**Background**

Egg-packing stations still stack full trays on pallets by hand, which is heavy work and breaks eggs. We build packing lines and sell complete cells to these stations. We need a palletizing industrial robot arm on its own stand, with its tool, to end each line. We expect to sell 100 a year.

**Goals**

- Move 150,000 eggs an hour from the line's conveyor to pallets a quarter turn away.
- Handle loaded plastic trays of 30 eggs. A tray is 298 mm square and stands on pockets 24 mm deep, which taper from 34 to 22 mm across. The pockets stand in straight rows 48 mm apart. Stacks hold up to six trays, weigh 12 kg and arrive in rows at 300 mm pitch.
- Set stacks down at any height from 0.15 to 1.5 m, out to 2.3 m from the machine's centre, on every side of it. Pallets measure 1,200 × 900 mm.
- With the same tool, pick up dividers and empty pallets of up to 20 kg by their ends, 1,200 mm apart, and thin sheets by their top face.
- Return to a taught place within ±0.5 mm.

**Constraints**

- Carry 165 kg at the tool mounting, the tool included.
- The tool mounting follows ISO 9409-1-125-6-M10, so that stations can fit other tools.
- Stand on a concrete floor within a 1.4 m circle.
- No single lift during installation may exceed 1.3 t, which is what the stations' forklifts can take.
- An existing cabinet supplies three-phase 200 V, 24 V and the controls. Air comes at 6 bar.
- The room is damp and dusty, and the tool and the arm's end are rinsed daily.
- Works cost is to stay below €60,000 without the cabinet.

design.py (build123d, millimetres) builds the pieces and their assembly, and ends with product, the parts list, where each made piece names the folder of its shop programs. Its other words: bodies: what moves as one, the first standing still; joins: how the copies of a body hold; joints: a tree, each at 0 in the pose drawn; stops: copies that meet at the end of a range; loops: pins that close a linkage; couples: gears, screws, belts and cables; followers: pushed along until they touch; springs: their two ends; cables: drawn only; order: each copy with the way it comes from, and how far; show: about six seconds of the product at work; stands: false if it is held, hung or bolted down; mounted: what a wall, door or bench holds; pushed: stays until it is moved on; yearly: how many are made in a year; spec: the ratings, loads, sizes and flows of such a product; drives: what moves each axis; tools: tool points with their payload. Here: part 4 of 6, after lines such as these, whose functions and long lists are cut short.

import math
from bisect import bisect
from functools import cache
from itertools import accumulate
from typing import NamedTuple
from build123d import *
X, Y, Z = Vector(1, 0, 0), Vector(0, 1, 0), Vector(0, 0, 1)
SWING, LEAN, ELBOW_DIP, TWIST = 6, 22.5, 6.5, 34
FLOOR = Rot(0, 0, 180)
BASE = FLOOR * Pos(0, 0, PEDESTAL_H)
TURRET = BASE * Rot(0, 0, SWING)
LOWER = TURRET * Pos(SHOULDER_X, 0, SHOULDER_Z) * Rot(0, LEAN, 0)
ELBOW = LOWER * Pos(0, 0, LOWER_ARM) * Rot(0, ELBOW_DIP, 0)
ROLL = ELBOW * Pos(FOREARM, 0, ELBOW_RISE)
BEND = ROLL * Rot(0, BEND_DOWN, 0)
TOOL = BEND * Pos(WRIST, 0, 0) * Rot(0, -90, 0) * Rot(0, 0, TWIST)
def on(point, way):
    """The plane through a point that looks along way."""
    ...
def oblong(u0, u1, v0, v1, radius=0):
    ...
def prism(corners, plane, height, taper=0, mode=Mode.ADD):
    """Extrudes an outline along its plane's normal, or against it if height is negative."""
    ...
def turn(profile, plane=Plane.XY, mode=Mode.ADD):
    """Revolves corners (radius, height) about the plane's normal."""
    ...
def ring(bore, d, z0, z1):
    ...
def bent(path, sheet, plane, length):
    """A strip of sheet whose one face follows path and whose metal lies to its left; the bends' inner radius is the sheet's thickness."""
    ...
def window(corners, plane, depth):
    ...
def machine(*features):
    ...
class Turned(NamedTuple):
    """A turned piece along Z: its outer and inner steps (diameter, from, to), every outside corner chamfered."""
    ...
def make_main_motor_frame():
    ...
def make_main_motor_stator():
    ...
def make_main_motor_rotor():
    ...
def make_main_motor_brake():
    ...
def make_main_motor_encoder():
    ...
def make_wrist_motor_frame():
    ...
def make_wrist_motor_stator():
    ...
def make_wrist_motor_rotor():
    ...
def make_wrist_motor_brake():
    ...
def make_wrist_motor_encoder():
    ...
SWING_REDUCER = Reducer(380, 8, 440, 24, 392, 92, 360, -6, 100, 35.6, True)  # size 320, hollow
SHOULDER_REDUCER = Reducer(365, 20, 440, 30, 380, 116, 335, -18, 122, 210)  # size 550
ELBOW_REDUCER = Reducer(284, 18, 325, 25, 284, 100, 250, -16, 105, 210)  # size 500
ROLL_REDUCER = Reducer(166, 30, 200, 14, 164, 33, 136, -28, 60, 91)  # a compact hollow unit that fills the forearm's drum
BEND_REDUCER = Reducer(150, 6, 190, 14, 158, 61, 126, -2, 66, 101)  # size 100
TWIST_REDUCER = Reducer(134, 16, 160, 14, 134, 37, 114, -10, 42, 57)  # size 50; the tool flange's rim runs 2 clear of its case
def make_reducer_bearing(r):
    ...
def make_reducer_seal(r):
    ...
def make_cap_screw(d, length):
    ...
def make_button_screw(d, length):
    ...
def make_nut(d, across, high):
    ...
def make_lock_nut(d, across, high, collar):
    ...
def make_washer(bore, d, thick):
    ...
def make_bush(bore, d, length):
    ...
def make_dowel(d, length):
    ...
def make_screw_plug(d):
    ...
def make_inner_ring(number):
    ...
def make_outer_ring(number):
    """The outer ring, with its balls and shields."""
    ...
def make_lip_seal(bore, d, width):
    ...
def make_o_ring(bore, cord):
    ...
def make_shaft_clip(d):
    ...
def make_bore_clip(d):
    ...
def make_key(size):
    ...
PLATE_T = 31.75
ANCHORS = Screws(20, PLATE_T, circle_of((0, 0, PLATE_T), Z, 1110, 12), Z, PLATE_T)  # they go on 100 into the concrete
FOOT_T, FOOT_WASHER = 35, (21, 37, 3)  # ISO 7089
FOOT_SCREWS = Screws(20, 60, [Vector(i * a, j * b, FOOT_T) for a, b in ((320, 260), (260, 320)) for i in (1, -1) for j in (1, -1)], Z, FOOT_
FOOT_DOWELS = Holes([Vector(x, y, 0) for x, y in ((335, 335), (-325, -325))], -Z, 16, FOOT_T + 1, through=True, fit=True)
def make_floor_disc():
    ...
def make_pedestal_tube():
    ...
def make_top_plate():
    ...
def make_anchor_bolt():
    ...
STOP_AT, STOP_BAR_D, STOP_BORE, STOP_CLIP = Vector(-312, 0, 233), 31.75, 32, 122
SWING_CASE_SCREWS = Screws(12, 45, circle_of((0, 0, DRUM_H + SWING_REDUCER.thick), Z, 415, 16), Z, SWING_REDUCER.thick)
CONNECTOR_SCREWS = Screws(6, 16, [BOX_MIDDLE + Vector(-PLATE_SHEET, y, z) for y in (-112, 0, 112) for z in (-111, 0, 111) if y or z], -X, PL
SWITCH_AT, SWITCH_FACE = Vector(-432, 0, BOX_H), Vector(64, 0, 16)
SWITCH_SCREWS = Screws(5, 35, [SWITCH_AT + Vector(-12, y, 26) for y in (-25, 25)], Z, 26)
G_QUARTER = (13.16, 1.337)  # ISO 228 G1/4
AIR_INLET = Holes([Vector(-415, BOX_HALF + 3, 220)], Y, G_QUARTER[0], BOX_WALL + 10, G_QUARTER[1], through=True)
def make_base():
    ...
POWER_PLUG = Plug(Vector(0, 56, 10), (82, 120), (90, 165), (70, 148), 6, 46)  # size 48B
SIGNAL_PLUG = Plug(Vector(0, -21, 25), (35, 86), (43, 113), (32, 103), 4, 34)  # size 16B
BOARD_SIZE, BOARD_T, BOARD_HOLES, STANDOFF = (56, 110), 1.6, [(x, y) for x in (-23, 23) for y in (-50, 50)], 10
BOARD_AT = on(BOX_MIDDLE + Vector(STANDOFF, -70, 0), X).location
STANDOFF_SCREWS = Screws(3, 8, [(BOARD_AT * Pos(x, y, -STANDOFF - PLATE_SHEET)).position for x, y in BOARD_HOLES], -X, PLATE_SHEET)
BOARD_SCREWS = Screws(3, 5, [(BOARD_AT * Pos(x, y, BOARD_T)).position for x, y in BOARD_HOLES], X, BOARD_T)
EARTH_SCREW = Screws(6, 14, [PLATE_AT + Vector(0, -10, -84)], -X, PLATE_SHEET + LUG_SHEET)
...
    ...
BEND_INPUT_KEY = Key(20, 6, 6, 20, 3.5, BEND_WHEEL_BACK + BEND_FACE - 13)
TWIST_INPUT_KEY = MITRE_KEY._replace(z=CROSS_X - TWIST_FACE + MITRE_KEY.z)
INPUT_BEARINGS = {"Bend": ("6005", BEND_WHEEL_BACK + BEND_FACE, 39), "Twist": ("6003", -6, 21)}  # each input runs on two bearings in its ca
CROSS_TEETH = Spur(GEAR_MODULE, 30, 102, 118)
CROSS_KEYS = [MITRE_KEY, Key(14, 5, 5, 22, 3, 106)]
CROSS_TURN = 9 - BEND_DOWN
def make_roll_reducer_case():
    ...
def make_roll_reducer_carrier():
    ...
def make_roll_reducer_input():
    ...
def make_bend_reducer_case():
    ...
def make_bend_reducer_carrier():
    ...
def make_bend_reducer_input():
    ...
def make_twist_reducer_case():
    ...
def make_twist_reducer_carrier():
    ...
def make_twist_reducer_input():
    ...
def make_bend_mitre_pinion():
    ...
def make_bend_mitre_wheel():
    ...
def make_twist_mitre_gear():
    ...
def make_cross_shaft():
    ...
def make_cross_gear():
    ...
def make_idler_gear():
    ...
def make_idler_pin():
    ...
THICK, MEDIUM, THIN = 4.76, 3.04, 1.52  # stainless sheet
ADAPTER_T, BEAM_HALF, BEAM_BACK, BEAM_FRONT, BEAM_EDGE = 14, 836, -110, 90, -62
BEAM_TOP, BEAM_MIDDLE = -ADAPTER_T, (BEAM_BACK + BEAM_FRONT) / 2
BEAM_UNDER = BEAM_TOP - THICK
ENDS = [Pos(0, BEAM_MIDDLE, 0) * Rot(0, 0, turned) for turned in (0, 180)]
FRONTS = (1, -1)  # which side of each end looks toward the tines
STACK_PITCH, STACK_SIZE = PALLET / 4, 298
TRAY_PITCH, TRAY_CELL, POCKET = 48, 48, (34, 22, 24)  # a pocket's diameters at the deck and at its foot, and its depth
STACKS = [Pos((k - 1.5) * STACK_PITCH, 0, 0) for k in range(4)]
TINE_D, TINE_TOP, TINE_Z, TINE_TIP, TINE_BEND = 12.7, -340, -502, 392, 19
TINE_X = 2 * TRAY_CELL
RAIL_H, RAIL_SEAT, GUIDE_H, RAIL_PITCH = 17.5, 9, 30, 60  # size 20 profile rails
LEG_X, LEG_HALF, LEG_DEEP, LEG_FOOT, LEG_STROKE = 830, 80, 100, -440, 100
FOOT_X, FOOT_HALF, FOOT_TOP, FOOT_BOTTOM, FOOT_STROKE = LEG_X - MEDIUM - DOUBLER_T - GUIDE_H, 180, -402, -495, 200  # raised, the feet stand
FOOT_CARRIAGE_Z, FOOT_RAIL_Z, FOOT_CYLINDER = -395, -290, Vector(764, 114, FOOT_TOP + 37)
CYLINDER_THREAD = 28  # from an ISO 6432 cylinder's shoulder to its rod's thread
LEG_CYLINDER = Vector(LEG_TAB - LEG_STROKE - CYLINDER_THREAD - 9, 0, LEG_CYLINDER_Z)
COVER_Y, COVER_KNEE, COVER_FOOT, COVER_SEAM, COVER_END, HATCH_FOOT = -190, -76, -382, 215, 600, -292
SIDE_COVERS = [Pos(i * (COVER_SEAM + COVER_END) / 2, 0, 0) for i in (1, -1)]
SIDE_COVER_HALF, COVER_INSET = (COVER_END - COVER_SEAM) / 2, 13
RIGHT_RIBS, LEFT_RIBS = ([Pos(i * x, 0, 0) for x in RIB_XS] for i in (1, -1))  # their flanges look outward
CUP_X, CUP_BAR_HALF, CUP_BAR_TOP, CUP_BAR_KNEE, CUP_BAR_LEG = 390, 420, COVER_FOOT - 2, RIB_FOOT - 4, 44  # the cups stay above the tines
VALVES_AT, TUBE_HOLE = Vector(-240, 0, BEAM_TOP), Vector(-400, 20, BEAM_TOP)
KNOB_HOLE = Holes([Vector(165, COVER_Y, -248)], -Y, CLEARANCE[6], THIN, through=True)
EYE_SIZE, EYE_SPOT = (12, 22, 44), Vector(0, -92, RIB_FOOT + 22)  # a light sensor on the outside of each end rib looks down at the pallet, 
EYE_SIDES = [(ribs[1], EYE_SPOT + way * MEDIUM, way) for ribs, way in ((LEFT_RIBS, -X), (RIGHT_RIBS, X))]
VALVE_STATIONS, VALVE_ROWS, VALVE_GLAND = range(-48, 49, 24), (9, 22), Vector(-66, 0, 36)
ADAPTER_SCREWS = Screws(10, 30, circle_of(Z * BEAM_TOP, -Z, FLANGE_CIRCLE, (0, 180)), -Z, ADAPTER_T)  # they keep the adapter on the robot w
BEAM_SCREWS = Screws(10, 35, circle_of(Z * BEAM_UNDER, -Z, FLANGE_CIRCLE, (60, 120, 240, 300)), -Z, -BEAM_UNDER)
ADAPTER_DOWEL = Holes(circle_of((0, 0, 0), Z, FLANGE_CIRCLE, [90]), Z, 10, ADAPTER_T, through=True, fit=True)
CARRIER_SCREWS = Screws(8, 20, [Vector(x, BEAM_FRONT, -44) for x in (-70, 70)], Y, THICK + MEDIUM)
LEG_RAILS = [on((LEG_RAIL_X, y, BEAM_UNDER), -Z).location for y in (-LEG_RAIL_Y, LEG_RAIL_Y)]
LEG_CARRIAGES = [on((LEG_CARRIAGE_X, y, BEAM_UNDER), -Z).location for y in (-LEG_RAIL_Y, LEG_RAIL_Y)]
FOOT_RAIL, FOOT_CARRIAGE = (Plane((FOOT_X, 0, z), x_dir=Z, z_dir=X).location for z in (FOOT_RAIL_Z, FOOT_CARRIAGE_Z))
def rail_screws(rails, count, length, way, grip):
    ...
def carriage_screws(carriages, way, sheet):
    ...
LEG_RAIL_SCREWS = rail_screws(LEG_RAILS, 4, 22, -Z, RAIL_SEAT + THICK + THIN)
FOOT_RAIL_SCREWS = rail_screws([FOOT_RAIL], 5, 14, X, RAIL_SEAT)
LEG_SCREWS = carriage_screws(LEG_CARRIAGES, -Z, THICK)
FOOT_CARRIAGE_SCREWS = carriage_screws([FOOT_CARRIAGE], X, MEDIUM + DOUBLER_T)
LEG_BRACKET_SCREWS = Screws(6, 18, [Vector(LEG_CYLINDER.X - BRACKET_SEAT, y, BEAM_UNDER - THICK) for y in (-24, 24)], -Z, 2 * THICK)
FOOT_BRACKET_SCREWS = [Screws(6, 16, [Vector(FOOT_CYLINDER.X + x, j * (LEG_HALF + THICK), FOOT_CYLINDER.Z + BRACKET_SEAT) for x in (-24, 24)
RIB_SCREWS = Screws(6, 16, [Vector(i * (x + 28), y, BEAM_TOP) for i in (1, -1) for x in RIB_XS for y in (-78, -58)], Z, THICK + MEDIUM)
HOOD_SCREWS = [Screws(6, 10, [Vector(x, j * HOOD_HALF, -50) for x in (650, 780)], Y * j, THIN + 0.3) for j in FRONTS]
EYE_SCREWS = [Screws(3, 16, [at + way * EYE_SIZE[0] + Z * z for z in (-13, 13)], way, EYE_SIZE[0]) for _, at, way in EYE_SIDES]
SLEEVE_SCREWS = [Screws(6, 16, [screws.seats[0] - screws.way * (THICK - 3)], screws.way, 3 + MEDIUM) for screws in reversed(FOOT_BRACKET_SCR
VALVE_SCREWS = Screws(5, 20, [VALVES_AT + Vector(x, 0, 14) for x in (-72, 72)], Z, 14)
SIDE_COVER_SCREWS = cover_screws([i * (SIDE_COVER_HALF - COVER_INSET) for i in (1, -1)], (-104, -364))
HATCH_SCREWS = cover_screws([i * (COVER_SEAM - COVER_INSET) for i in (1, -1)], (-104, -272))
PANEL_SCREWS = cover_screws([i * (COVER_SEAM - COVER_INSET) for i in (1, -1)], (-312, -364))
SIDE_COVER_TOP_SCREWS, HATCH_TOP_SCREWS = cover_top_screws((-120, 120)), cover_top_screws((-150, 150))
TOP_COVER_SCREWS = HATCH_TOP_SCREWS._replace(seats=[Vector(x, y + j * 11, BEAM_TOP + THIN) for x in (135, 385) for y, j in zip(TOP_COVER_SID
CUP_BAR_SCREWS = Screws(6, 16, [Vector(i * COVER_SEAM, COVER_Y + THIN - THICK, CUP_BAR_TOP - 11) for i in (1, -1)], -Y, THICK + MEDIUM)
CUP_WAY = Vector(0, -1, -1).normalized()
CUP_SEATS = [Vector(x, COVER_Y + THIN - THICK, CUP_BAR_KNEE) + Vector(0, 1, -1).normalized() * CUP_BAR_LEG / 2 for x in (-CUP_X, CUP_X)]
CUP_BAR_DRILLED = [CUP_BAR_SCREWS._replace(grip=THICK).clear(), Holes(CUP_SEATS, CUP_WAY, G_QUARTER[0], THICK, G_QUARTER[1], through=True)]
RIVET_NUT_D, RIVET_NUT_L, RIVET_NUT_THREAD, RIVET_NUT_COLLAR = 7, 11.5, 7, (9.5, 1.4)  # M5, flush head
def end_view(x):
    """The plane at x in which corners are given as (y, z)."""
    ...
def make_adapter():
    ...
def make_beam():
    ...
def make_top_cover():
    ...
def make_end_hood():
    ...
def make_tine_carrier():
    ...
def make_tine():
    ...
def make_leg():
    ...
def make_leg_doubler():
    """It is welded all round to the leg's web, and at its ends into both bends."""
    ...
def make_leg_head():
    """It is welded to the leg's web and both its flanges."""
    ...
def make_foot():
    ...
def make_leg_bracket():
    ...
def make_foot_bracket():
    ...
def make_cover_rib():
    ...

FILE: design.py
def make_left_cover_rib():
    with BuildPart() as rib:
        mirror(make_cover_rib(), Plane.YZ)
    return rib.part


def make_rivet_nut():
    """As set: its shank has bulged into a collar behind the sheet."""
    d, back = RIVET_NUT_COLLAR[0], MEDIUM + RIVET_NUT_COLLAR[1]
    with BuildPart() as nut:
        Turned([(RIVET_NUT_D, 0, MEDIUM), (d, MEDIUM, back), (RIVET_NUT_D, back, RIVET_NUT_L)],
               [(5.4, 0, RIVET_NUT_L - RIVET_NUT_THREAD), (5, RIVET_NUT_L - RIVET_NUT_THREAD, RIVET_NUT_L)], 0.2).build()
    return nut.part


def rear_cover(half, foot, *holes):
    with BuildPart() as cover:
        bent([(-87, BEAM_TOP + THIN), (BEAM_BACK - 6, BEAM_TOP + THIN), (COVER_Y, COVER_KNEE), (COVER_Y, foot)], THIN, end_view(-half), 2 * half)
        machine(*holes)
    return cover.part


def make_side_cover():
    return rear_cover(SIDE_COVER_HALF - 1, COVER_FOOT, SIDE_COVER_SCREWS.clear(), SIDE_COVER_TOP_SCREWS.clear())


def make_hatch():
    return rear_cover(COVER_SEAM - 1, HATCH_FOOT + 6, HATCH_SCREWS.clear(), HATCH_TOP_SCREWS.clear(), KNOB_HOLE)


def make_hatch_knob():
    with BuildPart() as knob:
        turn([(0, -12), (2.4, -12), (3, -11.4), (3, 0), (7, 0), (7, 7, 2), (11, 10, 2), (11, 17, 5), (0, 17)])
    return knob.part


def make_lower_panel():
    with BuildPart() as panel:
        bent([(COVER_Y - 12, HATCH_FOOT - 4), (COVER_Y, HATCH_FOOT - 4), (COVER_Y, COVER_FOOT)], THIN, end_view(1 - COVER_SEAM), 2 * COVER_SEAM - 2)
        machine(PANEL_SCREWS.clear())
    return panel.part


def make_cup_bar():
    y, run = COVER_Y + THIN - THICK, CUP_BAR_LEG * math.sqrt(0.5)
    with BuildPart() as bar:
        bent([(y, CUP_BAR_TOP), (y, CUP_BAR_KNEE), (y + run, CUP_BAR_KNEE - run)], THICK, end_view(-CUP_BAR_HALF), 2 * CUP_BAR_HALF)
        machine(*CUP_BAR_DRILLED)
    return bar.part


def rail_section(length, play):
    w, waist, h = 10 + play, 7.3 + play, RAIL_H
    half = [(w, -play), (w, 0.45 * h), (waist, 0.58 * h), (waist, 0.68 * h), (w, 0.8 * h), (w, h + play)]
    return [*half, *((-y, z) for y, z in reversed(half))], end_view(-length / 2), length


def rail(count):
    with BuildPart() as bar:
        prism(*rail_section(count * RAIL_PITCH - 20 * (count < 5), 0))
        machine(rail_screws([Location()], count, 0, Z, RAIL_SEAT).clear()._replace(d=6, sink=(9.5, RAIL_H)))
    return bar.part


def make_leg_rail():
    return rail(4)


def make_foot_rail():
    return rail(5)


CARRIAGE_THREADS = carriage_screws([Location()], Z, 0).tapped()._replace(depth=6, through=True)


@cache
def make_carriage():
    with BuildPart() as carriage:
        prism(oblong(-25, 25, -22, 22), Plane.XY.offset(4.6), GUIDE_H - 4.6)
        prism(oblong(-38.5, 38.5, -21.5, 21.5), Plane.XY.offset(4.6), GUIDE_H - 6)  # end caps
        window(*rail_section(80, 0.15))
        machine(CARRIAGE_THREADS)
    return carriage.part


BARREL_TUBE = 26.5


def cylinder_ports(stroke):
    return -8.5, -55.5 - stroke


def cylinder_body(stroke):
    """ISO 6432, 25 mm bore. The shoulder behind its M22 x 1.5 nose lies on z = 0."""
    end = -64 - stroke
    with BuildPart() as barrel:
        Turned([(16, end - 14, end), (30, end, end + 17), (BARREL_TUBE, end + 17, -17), (30, -17, 0), (22, 0, 22)], [(0, end - 14, end + 17), (25, end + 17, -17), (10.1, -17, 22)]).build()
        for z in cylinder_ports(stroke):
            turn(ring(0, 13, 12, 30), on((0, 0, z), X))  # push-in fittings
    return barrel.part


REED_TOP, REED_W, REED_L, STRAP_T, STRAP_W = 22, 8, 24, 0.5, 12
SWITCH_LEAD = Vector(18, 0, REED_L / 2)


def switch_places(cylinders, stroke):
    """A switch over the piston at each end of its stroke, in line with the fittings; their leads look toward the middle."""
    return [cylinder * Pos(0, 0, z) * Rot(flip, 0, 0) for cylinder in cylinders for z, flip in ((-32, 180), (-32 - stroke, 0))]


@cache
def make_cylinder_switch():
    with BuildPart() as switch:
        prism(oblong(10, REED_TOP, -REED_W / 2, REED_W / 2, 1), Plane.XY.offset(-REED_L / 2), REED_L)
        Cylinder(BARREL_TUBE / 2, REED_L, mode=Mode.SUBTRACT)
    return switch.part


@cache
def make_switch_clip():
    """A spring strip that straddles the switch and snaps round the cylinder's tube, 0.2 tight."""
    plane = Plane.XY.offset(-STRAP_W / 2)
    with BuildPart() as clip:
        for t, mode in ((STRAP_T, Mode.ADD), (0, Mode.SUBTRACT)):
            Cylinder((BARREL_TUBE - 0.2) / 2 + t, STRAP_W, mode=mode)
            prism(oblong(0, REED_TOP + t, -REED_W / 2 - t, REED_W / 2 + t, 1 + t), plane, STRAP_W, mode=mode)
        window(oblong(-16, 0, -11, 11), plane, STRAP_W)
    return clip.part


def make_light_sensor():
    thick, wide, high = EYE_SIZE
    with BuildPart() as sensor:
        prism(oblong(-wide / 2, wide / 2, -high / 2, high / 2, 3), Plane.XY, thick)
        machine(EYE_SCREWS[0].clear(beyond=0).within(on(*EYE_SIDES[0][1:]).location))
    return sensor.part


def cylinder_rod(stroke):
    with BuildPart() as rod:
        Turned([(24.9, -47 - stroke, -17 - stroke), (10, -17 - stroke, CYLINDER_THREAD + 22)]).build()
    return rod.part

def make_leg_cylinder_body():
    return cylinder_body(LEG_STROKE)


def make_leg_cylinder_rod():
    return cylinder_rod(LEG_STROKE)


def make_foot_cylinder_body():
    return cylinder_body(FOOT_STROKE)


def make_foot_cylinder_rod():
    return cylinder_rod(FOOT_STROKE)


def make_cup_fitting():
    with BuildPart() as fitting:
        Turned([(G_QUARTER[0], -9.5, 0), (13, 0, 16)], [(6, -9.5, 16)]).build()
        with BuildSketch():
            RegularPolygon(8.5, 6, major_radius=False)
            Circle(3, mode=Mode.SUBTRACT)
        extrude(amount=6)
    return fitting.part


def make_suction_cup():
    outside = [(10.5, 6), (10.5, 16), (36.8, 28), (36.8, 31), (20, 43), (40, 60)]
    with BuildPart() as cup:
        turn([*outside, *((r - 4, z) for r, z in reversed(outside))])
    return cup.part


def make_valve_block():
    with BuildPart() as block:
        prism(oblong(-82, 82, -45, 45, 3), Plane.XY, 14)
        prism(oblong(-60, 60, -45, 45, 3), Plane.XY, 30)
        for x in VALVE_STATIONS:
            prism(oblong(x - 10, x + 10, -42, 42, 2), Plane.XY.offset(30), 22)
            for z in VALVE_ROWS:
                turn(ring(0, 11, 40, 58), on((x, 0, z), Y))
                turn(ring(0, 9, 40, 58), on((x, 0, z), -Y))  # keyed M8 plugs of the sensors
        turn(ring(0, HOSE_D + 4, 0, 12), on(VALVE_GLAND, X))  # keyed plug for 24 V, signals and air
        machine(VALVE_SCREWS.clear().within(Pos(VALVES_AT)))
    return block.part


@cache
def make_tray_stack(trays):
    """Trays of 5 x 6 eggs. The lowest deck lies on the tines at z = 0; set down, the stack stands on its pockets and the tines are free."""
    half, top = STACK_SIZE / 2, (trays - 1) * TRAY_PITCH
    with BuildPart() as egg:
        turn([(0, 4), (14, 4), (23, 24, 34), (13, TRAY_PITCH + 4, 14), (0, TRAY_PITCH + 6)])
    with BuildPart() as stack:
        for k in range(trays):
            prism(oblong(-half, half, -half, half, 12), Plane.XY.offset(k * TRAY_PITCH), 9)
        prism(oblong(30 - half, half - 30, 30 - half, half - 30), Plane.XY, top)
        for k in range(trays - 1):
            with BuildSketch(Plane.XY.offset(k * TRAY_PITCH + 9)) as posts:
                with Locations(*((i * TRAY_CELL, j * 1.2 * TRAY_CELL) for i in range(-3, 4) for j in (-2.4, -1.5, -0.5, 0.5, 1.5, 2.4) if abs(i) == 3 or abs(j) > 2)):
                    RegularPolygon(4, 4)
            extrude(posts.sketch, TRAY_PITCH - 9)
        with GridLocations(TRAY_CELL, 1.2 * TRAY_CELL, 6, 5):
            Cone(POCKET[1] / 2, POCKET[0] / 2, POCKET[2], align=(Align.CENTER, Align.CENTER, Align.MAX))
        cells = [(i - 2.5, j - 2, k) for i in range(6) for j in range(5) for k in range(trays) if k == trays - 1 or i in (0, 5) or j in (0, 4)]
        add([Pos(i * TRAY_CELL, j * 1.2 * TRAY_CELL, k * TRAY_PITCH) * egg.part.solid() for i, j, k in cells])
    return stack.part


# ---------------------------------------------------------------- where the copies go
def spun(frame, point, way, degrees=0):
    return frame * on(point, way).location * Rot(0, 0, degrees)


SHAFTS = ELBOW * ALONG
SWING_UNIT, SHOULDER_UNIT, ELBOW_UNIT = BASE * SWING_AT, TURRET * SHOULDER_AT, ELBOW * ELBOW_AT
ROLL_UNIT, BEND_UNIT, TWIST_UNIT = ELBOW * ROLL_AT, ROLL * BEND_AT, BEND * TWIST_AT
MAIN_MOTORS = [spun(TURRET, SWING_MOTOR, Z, 180), spun(TURRET, SHOULDER_MOTOR, Y, 90), spun(ELBOW, (0, 0, 0), Y, 180)]
MAIN_ROTORS = [spun(TURRET, SWING_MOTOR, Z, 9), spun(TURRET, SHOULDER_MOTOR, Y), spun(ELBOW, (0, 0, 0), Y)]
SMALL_MOTORS = [spun(ELBOW, at, -X, -90 * (axis == "roll")) for axis, at in WRIST_MOTORS.items()]
SMALL_ROTORS = [spun(ELBOW, at, -X, -5) for at in WRIST_MOTORS.values()]
PINIONS = [spun(ELBOW, at - X * COVER_BACK, X, 5) for at in WRIST_MOTORS.values()]
SWING_PINION = MAIN_ROTORS[0] * Pos(0, 0, -SWING_MOTOR.Z)
CROSS_SHAFTS = [spun(BEND, X * x, Y, CROSS_TURN) for x in (0, CROSS_X)]
IDLER, IDLER_PIN = spun(BEND, X * IDLER_X, Y, 6 - CROSS_TURN), spun(BEND, X * IDLER_X, Y)
BEND_INPUT, TWIST_INPUT = BEND_UNIT * Rot(0, 0, 6), TWIST_UNIT * Rot(0, 0, 9 - CROSS_TURN)
BEND_MITRE, TWIST_MITRE = BEND_INPUT * Pos(0, 0, BEND_FACE), TWIST_INPUT * Pos(0, 0, CROSS_X - TWIST_FACE)
SHAFT_MITRE = spun(ROLL, (0, 0, 0), -X)
FLANGE = BEND * FLANGE_AT
GRIPPER_ENDS = [TOOL * end for end in ENDS]
LEG_CYLINDERS = [end * Plane(LEG_CYLINDER, x_dir=-Z, z_dir=X).location for end in GRIPPER_ENDS]
FOOT_CYLINDERS = [end * Plane((FOOT_CYLINDER.X, j * FOOT_CYLINDER.Y, FOOT_CYLINDER.Z), x_dir=Y * j, z_dir=-Z).location for end, j in zip(GRIPPER_ENDS, FRONTS)]
LEG_RODS = [place * Pos(0, 0, LEG_STROKE) for place in LEG_CYLINDERS]
ROD_NUT, NOSE_NUT = (10, 16, 5), (22, 32, 10)  # thread, across flats, height
M6_LOCK_NUT = (6, 10, 5.2, 7)
ROD_SEAT = CYLINDER_THREAD + 9
TRAYS = [TOOL * stack * Pos(0, BEAM_FRONT + 7 + STACK_SIZE / 2, TINE_Z + TINE_D / 2) for stack in STACKS]
PORTS = {"turret": (TURRET, TURRET_PORTS), "lower arm": (LOWER, [ARM_PORT]), "upper arm": (ELBOW, ELBOW_PORTS + FOREARM_PORTS), "wrist": (ROLL, [BODY_PORT]), "fork": (BEND, [FLAT_COVER_PORT, *NOSE_PORTS])}
GREASE_PLUGS = [(link, spun(frame, p, port.way)) for link, (frame, ports) in PORTS.items() for port in ports for p in port.points]
INLET = spun(BASE, AIR_INLET.points[0], Y)
KNOB = spun(TOOL, KNOB_HOLE.points[0], -Y)

PLACES = {
    "Anchor bolt": ANCHORS.places(FLOOR),
    "Base dowel": [BASE * Pos(p) * Pos(0, 0, -24) for p in FOOT_DOWELS.points],
    "Joint dowel": [TURRET * SWING_DOWEL.place, LOWER * SHOULDER_DOWEL.place, LOWER * ELBOW_DOWEL.place, ELBOW * FOREARM_DOWEL.place],
    "Wrist dowel": [ROLL * NECK_DOWEL.place, BEND * BEND_DOWEL.place, FLANGE * TWIST_DOWEL.place],
    "Swing reducer seal": [SWING_UNIT * seal for seal in SWING_REDUCER.seals],
    "Foot washer": FOOT_SCREWS.washers(BASE, FOOT_WASHER[2]),
    "Forearm washer": FOREARM_SCREWS.washers(ELBOW, FOREARM_WASHER[2]),
    "Roll bearing": [SHAFTS * Pos(0, 0, z) for z in (ROLL_BEARING, DRUM_BEARING)],
    "Roll seal": [spun(SHAFTS, Z * (BULKHEAD_FRONT - 1), -Z), SHAFTS * Pos(0, 0, DRUM_SEAL)],
    "Bend tube seal": [spun(SHAFTS, Z * z, way) for z, way in zip(BEND_SEAL_FLOORS, (-Z, Z))],
    "Tail dowel": [BEND * dowel.place for dowel in TAIL_DOWELS],
    "Stop pad": [spun(BASE * STOP_PLACE, way * STOP_PAD_SEAT, -way) for way in (Z, -Z)],
    "Stop bar clip": [spun(BASE * STOP_PLACE, groove.at, groove.way) for groove in STOP_GROOVES],
    "Bend input bearing": [BEND_UNIT * Pos(0, 0, z) for z in INPUT_BEARINGS["Bend"][1:]],
    "Twist input bearing": [TWIST_UNIT * Pos(0, 0, z) for z in INPUT_BEARINGS["Twist"][1:]],
    "Standoff": [BASE * BOARD_AT * Pos(x, y, -STANDOFF) for x, y in BOARD_HOLES],
    "Guide O-ring": [TURRET * Pos(groove.at) * Pos(0, 0, groove.width / 2) for groove in GUIDE_GROOVES],
    "Buffer": [TURRET * seat.location for seat in BUFFER_SEATS],
    "Trunnion pin": [spun(TURRET, at, way) for at, way in TRUNNION_FACES],
    "Trunnion bush": [spun(BALANCER, way * CAN_BOSS, way) for way in (X, -X)],
    "Rod bush": [BALANCER * Pos(0, 0, z) for z in (CAN_GUIDE + 2, CAN_NOSE - 2 - ROD_BUSH[1])],
    "Harness clip": [spun(LOWER, p, -Y) for p in CLIP_SEATS],
    "Cover dowel": [spun(ELBOW, p - X * 10, X) for p in COVER_DOWELS.points],
    "Pinion washer": [place * Pos(0, 0, PINION_ENDS[1]) for place in PINIONS],
    "Grease plug": [place for _, place in GREASE_PLUGS],
    "Bend tube pin": [spun(SHAFTS, Z * BEND_PINS.points[0].Z + way * BEND_PINS.depth / 2, -way) for way in (Y, -Y)],
    "Inner shaft bearing": [SHAFTS * Pos(0, 0, z) for z in INNER_BEARINGS],
    "Cross bearing": [shaft * Pos(0, 0, z) for shaft in CROSS_SHAFTS for z in CROSS_BEARINGS] + [SHAFTS * Pos(0, 0, TWIST_BLANK.outside[0][1])],
    "Idler bearing": [IDLER_PIN * Pos(0, 0, CROSS_TEETH.z0 + z) for z in (0, 8)],
    "Cross bearing clip": [spun(frame, (x, CROSS_BEARINGS[1] + 10, 0), Y) for frame, x in ((ROLL, 0), (BEND, CROSS_X))],
    "Roll tube clip": [spun(SHAFTS, groove.at, groove.way) for groove in ROLL_GROOVES],
    "Bend tube clip": [spun(SHAFTS, groove.at, groove.way) for groove in BEND_GROOVES],
    "Twist mitre gear": [SHAFT_MITRE, *CROSS_SHAFTS, TWIST_MITRE],
    "Mitre clip": [spun(place, Z * SMALL_MITRE[3], -Z) for place in (SHAFT_MITRE, *CROSS_SHAFTS, TWIST_MITRE)],
    "Mitre key": [SHAFTS * TWIST_KEYS[1].place, *(shaft * CROSS_KEYS[0].place for shaft in CROSS_SHAFTS), TWIST_INPUT * TWIST_INPUT_KEY.place],
    "Gear key": [SHAFTS * TWIST_KEYS[0].place, *(shaft * CROSS_KEYS[1].place for shaft in CROSS_SHAFTS)],
    "Cross gear clip": [shaft * Pos(0, 0, CROSS_TEETH.z1) for shaft in CROSS_SHAFTS],
    "Tine carrier": [TOOL * stack for stack in STACKS],
    "Tine": [TOOL * stack * Pos(x, 0, 0) for stack in STACKS for x in (-TINE_X, TINE_X)],
    "Carrier nut": CARRIER_SCREWS.nuts(*(TOOL * stack for stack in STACKS)),
    "Rail nut": LEG_RAIL_SCREWS.nuts(*GRIPPER_ENDS),
    "Rib nut": RIB_SCREWS.nuts(TOOL),
    "Cup bar nut": CUP_BAR_SCREWS.nuts(TOOL),
    "Leg bracket nut": LEG_BRACKET_SCREWS.nuts(*GRIPPER_ENDS),
    "Foot bracket nut": [place for screws, end in zip(FOOT_BRACKET_SCREWS, GRIPPER_ENDS) for place in screws.nuts(end)],
    "Rivet nut": [*HATCH_SCREWS.nuts(TOOL), *PANEL_SCREWS.nuts(TOOL), *SIDE_COVER_SCREWS.nuts(*(TOOL * cover for cover in SIDE_COVERS))],
    "Leg rail": [end * rail for end in GRIPPER_ENDS for rail in LEG_RAILS],
    "Leg carriage": [end * carriage for end in GRIPPER_ENDS for carriage in LEG_CARRIAGES],
    "Leg bracket": [end * Plane((LEG_CYLINDER.X, 0, BEAM_UNDER), x_dir=Y, z_dir=-X).location for end in GRIPPER_ENDS],
    "Foot bracket": [end * Plane((FOOT_CYLINDER.X, j * LEG_HALF, FOOT_CYLINDER.Z), x_dir=X * j, z_dir=Z).location for end, j in zip(GRIPPER_ENDS, FRONTS)],
    "Nose nut": [place * Pos(0, 0, THICK) for place in LEG_CYLINDERS + FOOT_CYLINDERS],
    "Rod nut": [rod * Pos(0, 0, ROD_SEAT + z) for rod in LEG_RODS + FOOT_CYLINDERS for z in (-ROD_NUT[2], THICK)],
    "Leg cylinder switch": switch_places(LEG_CYLINDERS, LEG_STROKE),
    "Foot cylinder switch": switch_places(FOOT_CYLINDERS, FOOT_STROKE),
    "Switch clip": switch_places(LEG_CYLINDERS, LEG_STROKE) + switch_places(FOOT_CYLINDERS, FOOT_STROKE),
    "Light sensor": [spun(TOOL * rib, at, way) for rib, at, way in EYE_SIDES],
    "Sleeve clip": [spun(end, screws.seats[0] - screws.way * 3, screws.way, 180) for end, screws in zip(GRIPPER_ENDS, SLEEVE_SCREWS)],
    "Sleeve nut": [screws.nuts(end)[0] for end, screws in zip(GRIPPER_ENDS, SLEEVE_SCREWS)],
    "Cover rib": [TOOL * rib for rib in RIGHT_RIBS],
    "Left cover rib": [TOOL * rib for rib in LEFT_RIBS],
    "Side cover": [TOOL * cover for cover in SIDE_COVERS],
    "Suction cup": [spun(TOOL, p, CUP_WAY) for p in CUP_SEATS],
    "Tray stack": TRAYS[:3],
}
ARM_SCREW_SETS = {  # class 12.9, set with threadlocker, and tightened as class 8.8 in aluminium; joint faces round the grease rooms take liquid gasket
    "Foot screw": [(FOOT_SCREWS, BASE)],
    "Swing case screw": [(SWING_CASE_SCREWS, BASE)],
    "Connector plate screw": [(CONNECTOR_SCREWS, BASE)],
    "Plug screw": [(SIGNAL_PLUG.screws, BASE)],
    "Power plug screw": [(POWER_PLUG.screws, BASE)],
    "Standoff screw": [(STANDOFF_SCREWS, BASE)],
    "Board screw": [(BOARD_SCREWS, BASE)],
    "Earth screw": [(EARTH_SCREW, BASE)],
    "Switch screw": [(SWITCH_SCREWS, BASE)],
    "Swing carrier screw": [(SWING_CARRIER_SCREWS, TURRET)],
    "Centre gear screw": [(CENTRE_GEAR_SCREWS, TURRET)],
    "Guide screw": [(GUIDE_SCREWS, TURRET)],
    "Swing pinion screw": [(PINION_SCREW, SWING_PINION)],
    "Input gear screw": [(INPUT_SCREW, rotor) for rotor in MAIN_ROTORS[1:]],
    "Swing motor screw": [(SWING_MOTOR_SCREWS, TURRET)],
    "Shoulder motor screw": [(SHOULDER_MOTOR_SCREWS, TURRET)],
    "Shoulder case screw": [(SHOULDER_CASE_SCREWS, TURRET)],
    "Trunnion screw": [(screws, TURRET) for screws in TRUNNION_SCREWS],
    "Shoulder carrier screw": [(SHOULDER_CARRIER_SCREWS, LOWER)],
    "Elbow carrier screw": [(ELBOW_CARRIER_SCREWS, LOWER)],
    "Arm pin screw": [(ARM_PIN_SCREWS, LOWER)],
    "Harness clip screw": [(ARM_CLIP_SCREWS, LOWER)],
    "Balancer cap screw": [(CAP_SCREWS, BALANCER)],
    "Elbow case screw": [(ELBOW_CASE_SCREWS, ELBOW)],
    "Elbow motor screw": [(ELBOW_MOTOR_SCREWS, ELBOW)],
    "Gear cover screw": [(COVER_SCREWS, ELBOW)],
    "Wrist motor screw": [(WRIST_MOTOR_SCREWS, ELBOW)],
    "Pinion screw": [(PINION_SCREWS, ELBOW)],
    "Forearm screw": [(FOREARM_SCREWS, ELBOW)],
    "Roll case screw": [(ROLL_CASE_SCREWS, ELBOW)],
    "Side plate screw": [(SIDE_PLATE_SCREWS, ELBOW)],
    "Junction screw": [(JUNCTION_SCREWS, ELBOW)],
    "Splitter screw": [(SPLITTER_SCREWS, ELBOW)],
    "Tray screw": [(TRAY_SCREWS, ELBOW)],
    "Hose clip screw": [(HOSE_CLIP_SCREW, ELBOW)],
    "Neck screw": [(NECK_SCREWS, ROLL)],
    "Bend case screw": [(BEND_CASE_SCREWS, ROLL)],
    "Twist case screw": [(TWIST_CASE_SCREWS, BEND)],
    "Flat cover screw": [(FLAT_COVER_SCREWS, BEND)],
    "Round cover screw": [(ROUND_COVER_SCREWS, BEND)],
    "Tail screw": [(TAIL_SCREWS, BEND)],
    "Flange screw": [(FLANGE_SCREWS, FLANGE)],
}
GRIPPER_SCREW_SETS = {
    "Adapter screw": [(ADAPTER_SCREWS, TOOL)],
    "Beam screw": [(BEAM_SCREWS, TOOL)],
    "Valve screw": [(VALVE_SCREWS, TOOL)],
    "Cup bar screw": [(CUP_BAR_SCREWS, TOOL)],
    "Leg rail screw": [(LEG_RAIL_SCREWS, end) for end in GRIPPER_ENDS],
    "Foot rail screw": [(FOOT_RAIL_SCREWS, end) for end in GRIPPER_ENDS],
    "Leg screw": [(LEG_SCREWS, end) for end in GRIPPER_ENDS],
    "Foot carriage screw": [(FOOT_CARRIAGE_SCREWS, end) for end in GRIPPER_ENDS],
    "Leg bracket screw": [(LEG_BRACKET_SCREWS, end) for end in GRIPPER_ENDS],
    "Foot bracket screw": list(zip(FOOT_BRACKET_SCREWS, GRIPPER_ENDS)),
    "Sleeve screw": list(zip(SLEEVE_SCREWS, GRIPPER_ENDS)),
    "Sensor screw": [(screws, TOOL * rib) for screws, (rib, _, _) in zip(EYE_SCREWS, EYE_SIDES)],
}
BUTTON_SCREW_SETS = {
    "Carrier screw": [(CARRIER_SCREWS, TOOL * stack) for stack in STACKS],
    "Rib screw": [(RIB_SCREWS, TOOL)],
    "Hood screw": [(screws, end) for end in GRIPPER_ENDS for screws in HOOD_SCREWS],
    "Cover top screw": [(HATCH_TOP_SCREWS, TOOL), (TOP_COVER_SCREWS, TOOL), *((SIDE_COVER_TOP_SCREWS, TOOL * cover) for cover in SIDE_COVERS)],
    "Cover screw": [(HATCH_SCREWS, TOOL), (PANEL_SCREWS, TOOL), *((SIDE_COVER_SCREWS, TOOL * cover) for cover in SIDE_COVERS)],
}
SCREW_SETS = ARM_SCREW_SETS | GRIPPER_SCREW_SETS | BUTTON_SCREW_SETS
PLACES |= {name: [place for screws, frame in sets for place in screws.places(frame)] for name, sets in SCREW_SETS.items()}


def screw(name):
    size = SCREW_SETS[name][0][0]
    return (make_button_screw if name in BUTTON_SCREW_SETS else make_cap_screw)(size.d, size.length)


def races(frame, reducer):
    return [frame * Pos(0, 0, z) for z in reducer.bearings]


if __name__ == "__main__":
    assembly = Compound(children=[
        FLOOR * make_floor_disc(),  # Floor disc-1
        FLOOR * Pos(0, 0, PLATE_T) * make_pedestal_tube(),  # Pedestal tube-1
        BASE * make_top_plate(),  # Top plate-1
        BASE * make_base(),  # Base-1
        BASE * make_connector_plate(),  # Connector plate-1
        *[place * make_anchor_bolt() for place in PLACES["Anchor bolt"]],  # Anchor bolt
        *[place * make_dowel(16, 50) for place in PLACES["Base dowel"]],  # Base dowel
        *[place * make_dowel(10, 20) for place in PLACES["Joint dowel"]],  # Joint dowel
        *[place * make_dowel(6, 12) for place in PLACES["Wrist dowel"]],  # Wrist dowel
        spun(BASE, POWER_PLUG.at, -X) * make_power_plug(),  # Power plug-1
        spun(BASE, SIGNAL_PLUG.at, -X) * make_harness_plug(),  # Harness plug-1
        *[place * make_standoff() for place in PLACES["Standoff"]],  # Standoff
        INLET * make_air_inlet(),  # Air inlet-1
        BASE * EARTH_LUG_AT * make_earth_lug(),  # Earth lug-1
        EARTH_SCREW.nuts(BASE)[0] * make_lock_nut(*M6_LOCK_NUT),  # Earth nut-1
        PLACES["Earth screw"][0] * screw("Earth screw"),  # Earth screw-1
        BASE * BOARD_AT * make_battery_board(),  # Battery board-1
        BASE * Pos(SWITCH_AT) * make_limit_switch(),  # Limit switch-1
        BASE * make_stop_block(),  # Stop block-1
        BASE * STOP_PLACE * make_stop_bar(),  # Stop bar-1
        *[place * make_washer(STOP_BAR_D, *STOP_PAD) for place in PLACES["Stop pad"]],  # Stop pad
        *[place * make_shaft_clip(STOP_BORE) for place in PLACES["Stop bar clip"]],  # Stop bar clip
        *[place * screw("Foot screw") for place in PLACES["Foot screw"]],  # Foot screw
        *[place * make_washer(*FOOT_WASHER) for place in PLACES["Foot washer"]],  # Foot washer
        *[place * screw("Swing case screw") for place in PLACES["Swing case screw"]],  # Swing case screw
        *[place * screw("Connector plate screw") for place in PLACES["Connector plate screw"]],  # Connector plate screw
        *[place * screw("Plug screw") for place in PLACES["Plug screw"]],  # Plug screw
        *[place * screw("Power plug screw") for place in PLACES["Power plug screw"]],  # Power plug screw
        *[place * screw("Standoff screw") for place in PLACES["Standoff screw"]],  # Standoff screw
        *[place * screw("Board screw") for place in PLACES["Board screw"]],  # Board screw
        *[place * screw("Switch screw") for place in PLACES["Switch screw"]],  # Switch screw
        SWING_UNIT * make_swing_reducer_case(),  # Swing reducer case-1
        *[place * make_reducer_bearing(SWING_REDUCER) for place in races(SWING_UNIT, SWING_REDUCER)],  # Swing reducer bearing
        *[place * make_reducer_seal(SWING_REDUCER) for place in PLACES["Swing reducer seal"]],  # Swing reducer seal
        TURRET * SWING_AT * make_swing_reducer_carrier(),  # Swing reducer carrier-1
        TURRET * SWING_AT * make_swing_reducer_input(),  # Swing reducer input-1
        TURRET * SWING_AT * Pos(0, 0, CENTRE_BEARING) * make_inner_ring("6830"),  # Centre bearing inner ring-1
        TURRET * SWING_AT * Pos(0, 0, CENTRE_BEARING) * make_outer_ring("6830"),  # Centre bearing outer ring-1
        TURRET * make_centre_gear(),  # Centre gear-1
        TURRET * make_guide_tube(),  # Guide tube-1
        TURRET * make_turret(),  # Turret-1
        SWING_PINION * make_swing_pinion(),  # Swing pinion-1
        SWING_PINION * Pos(0, 0, JOURNAL) * make_inner_ring("6012"),  # Pinion bearing inner ring-1
        SWING_PINION * Pos(0, 0, JOURNAL) * make_outer_ring("6012"),  # Pinion bearing outer ring-1
        spun(SWING_PINION, Z * JOURNAL, -Z) * make_shaft_clip(JOURNAL_D),  # Pinion bearing clip-1

        TURRET * Pos(0, 0, GUIDE_TOP) * make_grommet(),  # Grommet-1
        *[place * make_o_ring(95, 3) for place in PLACES["Guide O-ring"]],  # Guide O-ring
        *[place * make_buffer() for place in PLACES["Buffer"]],  # Buffer
        *[place * make_trunnion_pin() for place in PLACES["Trunnion pin"]],  # Trunnion pin
        *[place * make_main_motor_frame() for place in MAIN_MOTORS],  # Main motor frame
        *[place * make_main_motor_stator() for place in MAIN_MOTORS],  # Main motor stator
        *[place * make_main_motor_rotor() for place in MAIN_ROTORS],  # Main motor rotor
        *[place * make_main_motor_brake() for place in MAIN_MOTORS],  # Main motor brake
        *[place * make_main_motor_encoder() for place in MAIN_MOTORS],  # Main motor encoder
        *[place * screw("Swing carrier screw") for place in PLACES["Swing carrier screw"]],  # Swing carrier screw
        *[place * screw("Centre gear screw") for place in PLACES["Centre gear screw"]],  # Centre gear screw
        *[place * screw("Guide screw") for place in PLACES["Guide screw"]],  # Guide screw
        *[place * screw("Swing pinion screw") for place in PLACES["Swing pinion screw"]],  # Swing pinion screw
        *[place * screw("Input gear screw") for place in PLACES["Input gear screw"]],  # Input gear screw
        *[place * screw("Swing motor screw") for place in PLACES["Swing motor screw"]],  # Swing motor screw
        *[place * screw("Shoulder motor screw") for place in PLACES["Shoulder motor screw"]],  # Shoulder motor screw
        *[place * screw("Shoulder case screw") for place in PLACES["Shoulder case screw"]],  # Shoulder case screw
        *[place * screw("Trunnion screw") for place in PLACES["Trunnion screw"]],  # Trunnion screw
        SHOULDER_UNIT * make_shoulder_reducer_case(),  # Shoulder reducer case-1
        *[place * make_reducer_bearing(SHOULDER_REDUCER) for place in races(SHOULDER_UNIT, SHOULDER_REDUCER)],  # Shoulder reducer bearing
        SHOULDER_UNIT * SHOULDER_REDUCER.seals[0] * make_reducer_seal(SHOULDER_REDUCER),  # Shoulder reducer seal-1
        LOWER * FOOT_CARRIER_AT * make_shoulder_reducer_carrier(),  # Shoulder reducer carrier-1
        SHOULDER_UNIT * make_shoulder_reducer_input(),  # Shoulder reducer input-1
        LOWER * make_lower_arm(),  # Lower arm-1
        LOWER * ARM_PIN_AT * make_arm_pin(),  # Arm pin-1
        *[place * make_p_clip(HARNESS_D, CLIP_OFFSET) for place in PLACES["Harness clip"]],  # Harness clip
        *[place * screw("Shoulder carrier screw") for place in PLACES["Shoulder carrier screw"]],  # Shoulder carrier screw
        *[place * screw("Elbow carrier screw") for place in PLACES["Elbow carrier screw"]],  # Elbow carrier screw
        *[place * screw("Arm pin screw") for place in PLACES["Arm pin screw"]],  # Arm pin screw
        *[place * screw("Harness clip screw") for place in PLACES["Harness clip screw"]],  # Harness clip screw
        BALANCER * make_balancer_can(),  # Balancer can-1
        BALANCER * make_balancer_cap(),  # Balancer cap-1
        BALANCER * make_balancer_rod(),  # Balancer rod-1
        BALANCER * make_balancer_piston(),  # Balancer piston-1
        BALANCER * Pos(0, 0, PISTON_FACE) * make_outer_spring(),  # Outer spring-1
        BALANCER * Pos(0, 0, PISTON_FACE) * make_inner_spring(),  # Inner spring-1
        BALANCER * Pos(0, 0, REACH) * make_rod_eye(),  # Rod eye-1
        BALANCER * Pos(0, 0, PISTON_FACE - PISTON_T - JAM_NUT[2]) * make_nut(*JAM_NUT),  # Piston nut-1
        BALANCER * Pos(0, 0, REACH - EYE_NECK - JAM_NUT[2]) * make_nut(*JAM_NUT),  # Eye nut-1
        spun(BALANCER, Z * CAP_BOSS, -Z) * make_screw_plug(JACK_THREAD.d),  # Jack plug-1
        spun(BALANCER, (-25, 0, REACH), X) * make_bush(ARM_PIN_D + 0.02, EYE_BUSH, 50),  # Eye bush-1
        *[place * make_bush(ROD_D + 0.06, *ROD_BUSH) for place in PLACES["Rod bush"]],  # Rod bush
        *[place * make_trunnion_bush() for place in PLACES["Trunnion bush"]],  # Trunnion bush
        *[place * screw("Balancer cap screw") for place in PLACES["Balancer cap screw"]],  # Balancer cap screw
        ELBOW_UNIT * make_elbow_reducer_case(),  # Elbow reducer case-1
        *[place * make_reducer_bearing(ELBOW_REDUCER) for place in races(ELBOW_UNIT, ELBOW_REDUCER)],  # Elbow reducer bearing
        ELBOW_UNIT * ELBOW_REDUCER.seals[0] * make_reducer_seal(ELBOW_REDUCER),  # Elbow reducer seal-1
        LOWER * HEAD_CARRIER_AT * make_elbow_reducer_carrier(),  # Elbow reducer carrier-1
        ELBOW_UNIT * make_elbow_reducer_input(),  # Elbow reducer input-1
        ELBOW * make_elbow_housing(),  # Elbow housing-1
        ELBOW * make_gear_cover(),  # Gear cover-1
        ELBOW * make_forearm(),  # Forearm-1
        ELBOW * make_hose_tray(),  # Hose tray-1
        ELBOW * make_side_plate(),  # Side plate-1
        ELBOW * Pos(JUNCTION_AT) * make_junction_box(),  # Junction box-1
        ELBOW * Pos(SPLITTER_AT) * make_harness_splitter(),  # Harness splitter-1
        spun(ELBOW, HOSE_CLIP - Y * 3, Y) * make_p_clip(HOSE_D, HOSE_OFFSET),  # Hose clip-1
        *[place * make_dowel(8, 20) for place in PLACES["Cover dowel"]],  # Cover dowel
        *[place * make_screw_plug(10) for place in PLACES["Grease plug"]],  # Grease plug
        *[place * make_wrist_motor_frame() for place in SMALL_MOTORS],  # Wrist motor frame
        *[place * make_wrist_motor_stator() for place in SMALL_MOTORS],  # Wrist motor stator
        *[place * make_wrist_motor_rotor() for place in SMALL_ROTORS],  # Wrist motor rotor
        *[place * make_wrist_motor_brake() for place in SMALL_MOTORS],  # Wrist motor brake
        *[place * make_wrist_motor_encoder() for place in SMALL_MOTORS],  # Wrist motor encoder
        PINIONS[0] * make_roll_pinion(),  # Roll pinion-1
        PINIONS[1] * make_bend_pinion(),  # Bend pinion-1
        PINIONS[2] * make_twist_pinion(),  # Twist pinion-1
        *[place * make_washer(*PINION_WASHER) for place in PLACES["Pinion washer"]],  # Pinion washer
        SHAFTS * make_roll_wheel(),  # Roll wheel-1
        SHAFTS * make_bend_wheel(),  # Bend wheel-1
        SHAFTS * make_twist_wheel(),  # Twist wheel-1
        SHAFTS * make_roll_tube(),  # Roll tube-1
        SHAFTS * make_bend_tube(),  # Bend tube-1
        SHAFTS * make_bend_tube_end(),  # Bend tube end-1
        SHAFTS * make_twist_shaft(),  # Twist shaft-1
        SHAFTS * make_twist_shaft_end(),  # Twist shaft end-1
        *[place * make_dowel(4, 8) for place in PLACES["Bend tube pin"]],  # Bend tube pin
        spun(SHAFTS, TWIST_PIN.points[0] - Y * 0.5, -Y) * make_dowel(4, 18),  # Twist shaft pin-1
        *[place * make_inner_ring("6911") for place in PLACES["Roll bearing"]],  # Roll bearing inner ring
        *[place * make_outer_ring("6911") for place in PLACES["Roll bearing"]],  # Roll bearing outer ring
        SHAFTS * Pos(0, 0, BEND_BEARING) * make_inner_ring("6007"),  # Bend bearing inner ring-1
        SHAFTS * Pos(0, 0, BEND_BEARING) * make_outer_ring("6007"),  # Bend bearing outer ring-1
        *[place * make_inner_ring("6803") for place in PLACES["Inner shaft bearing"]],  # Inner shaft bearing inner ring
        *[place * make_outer_ring("6803") for place in PLACES["Inner shaft bearing"]],  # Inner shaft bearing outer ring
        *[place * make_lip_seal(*ROLL_SEAL) for place in PLACES["Roll seal"]],  # Roll seal
        *[place * make_lip_seal(*BEND_SEAL) for place in PLACES["Bend tube seal"]],  # Bend tube seal
        spun(SHAFTS, Z * TWIST_SEAL_FLOOR, -Z) * make_lip_seal(*TWIST_SEAL),  # Twist shaft seal-1
        spun(SHAFTS, Z * ROLL_BEARING, -Z) * make_bore_clip(80),  # Roll bearing clip-1
        spun(SHAFTS, Z * BEND_BEARING, -Z) * make_bore_clip(62),  # Bend bearing clip-1
        SHAFTS * Pos(0, 0, STEADY) * make_bush(TWIST_D + 0.1, STEADY_D + STEADY_GRIP, STEADY_L),  # Steady bush-1
        SHAFTS * Pos(TWIST_GROOVES[1].at) * make_shaft_clip(17),  # Twist shaft clip-1
        *[place * make_shaft_clip(55) for place in PLACES["Roll tube clip"]],  # Roll tube clip
        *[place * make_shaft_clip(35) for place in PLACES["Bend tube clip"]],  # Bend tube clip
        SHAFTS * ROLL_KEYS[0].place * make_key(ROLL_KEYS[0]),  # Roll wheel key-1
        SHAFTS * ROLL_KEYS[1].place * make_key(ROLL_KEYS[1]),  # Roll input key-1
        SHAFTS * BEND_KEYS[0].place * make_key(BEND_KEYS[0]),  # Bend wheel key-1
        SHAFTS * BEND_KEYS[1].place * make_key(BEND_KEYS[1]),  # Bend mitre key-1
        *[place * screw("Elbow case screw") for place in PLACES["Elbow case screw"]],  # Elbow case screw
        *[place * screw("Elbow motor screw") for place in PLACES["Elbow motor screw"]],  # Elbow motor screw
        *[place * screw("Gear cover screw") for place in PLACES["Gear cover screw"]],  # Gear cover screw
        *[place * screw("Wrist motor screw") for place in PLACES["Wrist motor screw"]],  # Wrist motor screw
        *[place * screw("Pinion screw") for place in PLACES["Pinion screw"]],  # Pinion screw
        *[place * screw("Forearm screw") for place in PLACES["Forearm screw"]],  # Forearm screw
        *[place * make_washer(*FOREARM_WASHER) for place in PLACES["Forearm washer"]],  # Forearm washer
        *[place * screw("Roll case screw") for place in PLACES["Roll case screw"]],  # Roll case screw
        *[place * screw("Side plate screw") for place in PLACES["Side plate screw"]],  # Side plate screw
        *[place * screw("Junction screw") for place in PLACES["Junction screw"]],  # Junction screw
        *[place * screw("Splitter screw") for place in PLACES["Splitter screw"]],  # Splitter screw
        *[place * screw("Tray screw") for place in PLACES["Tray screw"]],  # Tray screw
        *[place * screw("Hose clip screw") for place in PLACES["Hose clip screw"]],  # Hose clip screw
        ROLL_UNIT * make_roll_reducer_case(),  # Roll reducer case-1
        *[place * make_reducer_bearing(ROLL_REDUCER) for place in races(ROLL_UNIT, ROLL_REDUCER)],  # Roll reducer bearing
        ROLL_UNIT * ROLL_REDUCER.seals[0] * make_reducer_seal(ROLL_REDUCER),  # Roll reducer seal-1
        ROLL_UNIT * make_roll_reducer_carrier(),  # Roll reducer carrier-1
        ROLL_UNIT * make_roll_reducer_input(),  # Roll reducer input-1
        ROLL * make_wrist_body(),  # Wrist body-1
        BEND_UNIT * make_bend_reducer_case(),  # Bend reducer case-1
        *[place * make_reducer_bearing(BEND_REDUCER) for place in races(BEND_UNIT, BEND_REDUCER)],  # Bend reducer bearing
        BEND_UNIT * BEND_REDUCER.seals[0] * make_reducer_seal(BEND_REDUCER),  # Bend reducer seal-1
        BEND * BEND_AT * make_bend_reducer_carrier(),  # Bend reducer carrier-1
        BEND_INPUT * make_bend_reducer_input(),  # Bend reducer input-1
        *[place * make_inner_ring("6005") for place in PLACES["Bend input bearing"]],  # Bend input bearing inner ring
        *[place * make_outer_ring("6005") for place in PLACES["Bend input bearing"]],  # Bend input bearing outer ring
        spun(PLACES["Bend input bearing"][0], (0, 0, 0), -Z) * make_bore_clip(47),  # Bend input bearing clip-1
        SHAFT_MITRE * make_bend_mitre_pinion(),  # Bend mitre pinion-1
        BEND_MITRE * make_bend_mitre_wheel(),  # Bend mitre wheel-1
        BEND_INPUT * BEND_INPUT_KEY.place * make_key(BEND_INPUT_KEY),  # Bend input key-1
        spun(BEND_MITRE, Z * LARGE_MITRE[3], -Z) * make_shaft_clip(20),  # Bend input clip-1
        *[place * make_twist_mitre_gear() for place in PLACES["Twist mitre gear"]],  # Twist mitre gear
        *[place * make_shaft_clip(14) for place in PLACES["Mitre clip"]],  # Mitre clip
        *[place * make_key(CROSS_KEYS[0]) for place in PLACES["Mitre key"]],  # Mitre key
        *[place * make_key(CROSS_KEYS[1]) for place in PLACES["Gear key"]],  # Gear key
        *[place * make_cross_shaft() for place in CROSS_SHAFTS],  # Cross shaft
        *[place * make_cross_gear() for place in CROSS_SHAFTS],  # Cross gear
        *[place * make_shaft_clip(14) for place in PLACES["Cross gear clip"]],  # Cross gear clip
        *[place * make_inner_ring("6003") for place in PLACES["Cross bearing"]],  # Cross bearing inner ring
        *[place * make_outer_ring("6003") for place in PLACES["Cross bearing"]],  # Cross bearing outer ring
        *[place * make_bore_clip(35) for place in PLACES["Cross bearing clip"]],  # Cross bearing clip
        IDLER * make_idler_gear(),  # Idler gear-1
        IDLER_PIN * make_idler_pin(),  # Idler pin-1
        *[place * make_inner_ring("6001") for place in PLACES["Idler bearing"]],  # Idler bearing inner ring
        *[place * make_outer_ring("6001") for place in PLACES["Idler bearing"]],  # Idler bearing outer ring
        IDLER_PIN * Pos(0, 0, CROSS_TEETH.z1) * make_shaft_clip(12),  # Idler clip-1
        BEND * make_fork(),  # Fork-1
        BEND * make_flat_cover(),  # Flat cover-1
        BEND * make_round_cover(),  # Round cover-1
        spun(BEND, Y * SIDE_BEARING, Y) * make_inner_ring("6912"),  # Side bearing inner ring-1
        spun(BEND, Y * SIDE_BEARING, Y) * make_outer_ring("6912"),  # Side bearing outer ring-1
        spun(BEND, Y * (CHEEK_IN + 3), Y) * make_lip_seal(60, 80, 8),  # Side seal-1
        *[place * make_dowel(12, 24) for place in PLACES["Tail dowel"]],  # Tail dowel
        TWIST_UNIT * make_twist_reducer_case(),  # Twist reducer case-1
        *[place * make_reducer_bearing(TWIST_REDUCER) for place in races(TWIST_UNIT, TWIST_REDUCER)],  # Twist reducer bearing
        TWIST_UNIT * TWIST_REDUCER.seals[0] * make_reducer_seal(TWIST_REDUCER),  # Twist reducer seal-1
        TWIST_UNIT * Rot(0, 0, -TWIST) * make_twist_reducer_carrier(),  # Twist reducer carrier-1
        TWIST_INPUT * make_twist_reducer_input(),  # Twist reducer input-1
        *[place * make_inner_ring("6003") for place in PLACES["Twist input bearing"]],  # Twist input bearing inner ring
        *[place * make_outer_ring("6003") for place in PLACES["Twist input bearing"]],  # Twist input bearing outer ring
        spun(PLACES["Twist input bearing"][0], (0, 0, 0), -Z) * make_bore_clip(35),  # Twist input bearing clip-1
        FLANGE * make_tool_flange(),  # Tool flange-1
        TOOL * Pos(ADAPTER_DOWEL.points[0]) * Pos(0, 0, -20) * make_dowel(10, 30),  # Flange dowel-1
        *[place * screw("Neck screw") for place in PLACES["Neck screw"]],  # Neck screw
        *[place * screw("Bend case screw") for place in PLACES["Bend case screw"]],  # Bend case screw
        *[place * screw("Twist case screw") for place in PLACES["Twist case screw"]],  # Twist case screw
        *[place * screw("Flat cover screw") for place in PLACES["Flat cover screw"]],  # Flat cover screw
        *[place * screw("Round cover screw") for place in PLACES["Round cover screw"]],  # Round cover screw
        *[place * screw("Tail screw") for place in PLACES["Tail screw"]],  # Tail screw
        *[place * screw("Flange screw") for place in PLACES["Flange screw"]],  # Flange screw
        TOOL * make_adapter(),  # Adapter-1
        TOOL * make_beam(),  # Beam-1
        TOOL * make_top_cover(),  # Top cover-1
        TOOL * make_hatch(),  # Hatch-1
        KNOB * make_hatch_knob(),  # Hatch knob-1
        spun(KNOB, Z * -THIN, -Z) * make_lock_nut(*M6_LOCK_NUT),  # Knob nut-1
        TOOL * make_lower_panel(),  # Lower panel-1
        TOOL * make_cup_bar(),  # Cup bar-1
        TOOL * Pos(VALVES_AT) * make_valve_block(),  # Valve block-1
        *[place * make_tine_carrier() for place in PLACES["Tine carrier"]],  # Tine carrier
        *[place * make_tine() for place in PLACES["Tine"]],  # Tine
        *[place * make_cover_rib() for place in PLACES["Cover rib"]],  # Cover rib
        *[place * make_left_cover_rib() for place in PLACES["Left cover rib"]],  # Left cover rib
        *[place * make_side_cover() for place in PLACES["Side cover"]],  # Side cover
        *[place * make_leg_rail() for place in PLACES["Leg rail"]],  # Leg rail
        *[place * make_leg_bracket() for place in PLACES["Leg bracket"]],  # Leg bracket
        *[place * make_foot_bracket() for place in PLACES["Foot bracket"]],  # Foot bracket
        *[place * make_suction_cup() for place in PLACES["Suction cup"]],  # Suction cup
        *[place * make_cup_fitting() for place in PLACES["Suction cup"]],  # Cup fitting
        *[place * make_carriage() for place in PLACES["Leg carriage"]],  # Leg carriage
        *[place * make_end_hood() for place in GRIPPER_ENDS],  # End hood
        *[place * make_leg() for place in GRIPPER_ENDS],  # Leg
        *[place * make_leg_head() for place in GRIPPER_ENDS],  # Leg head
        *[place * make_leg_doubler() for place in GRIPPER_ENDS],  # Leg doubler
        *[place * make_foot() for place in GRIPPER_ENDS],  # Foot
        *[place * make_foot_rail() for place in [end * FOOT_RAIL for end in GRIPPER_ENDS]],  # Foot rail
        *[place * make_carriage() for place in [end * FOOT_CARRIAGE for end in GRIPPER_ENDS]],  # Foot carriage
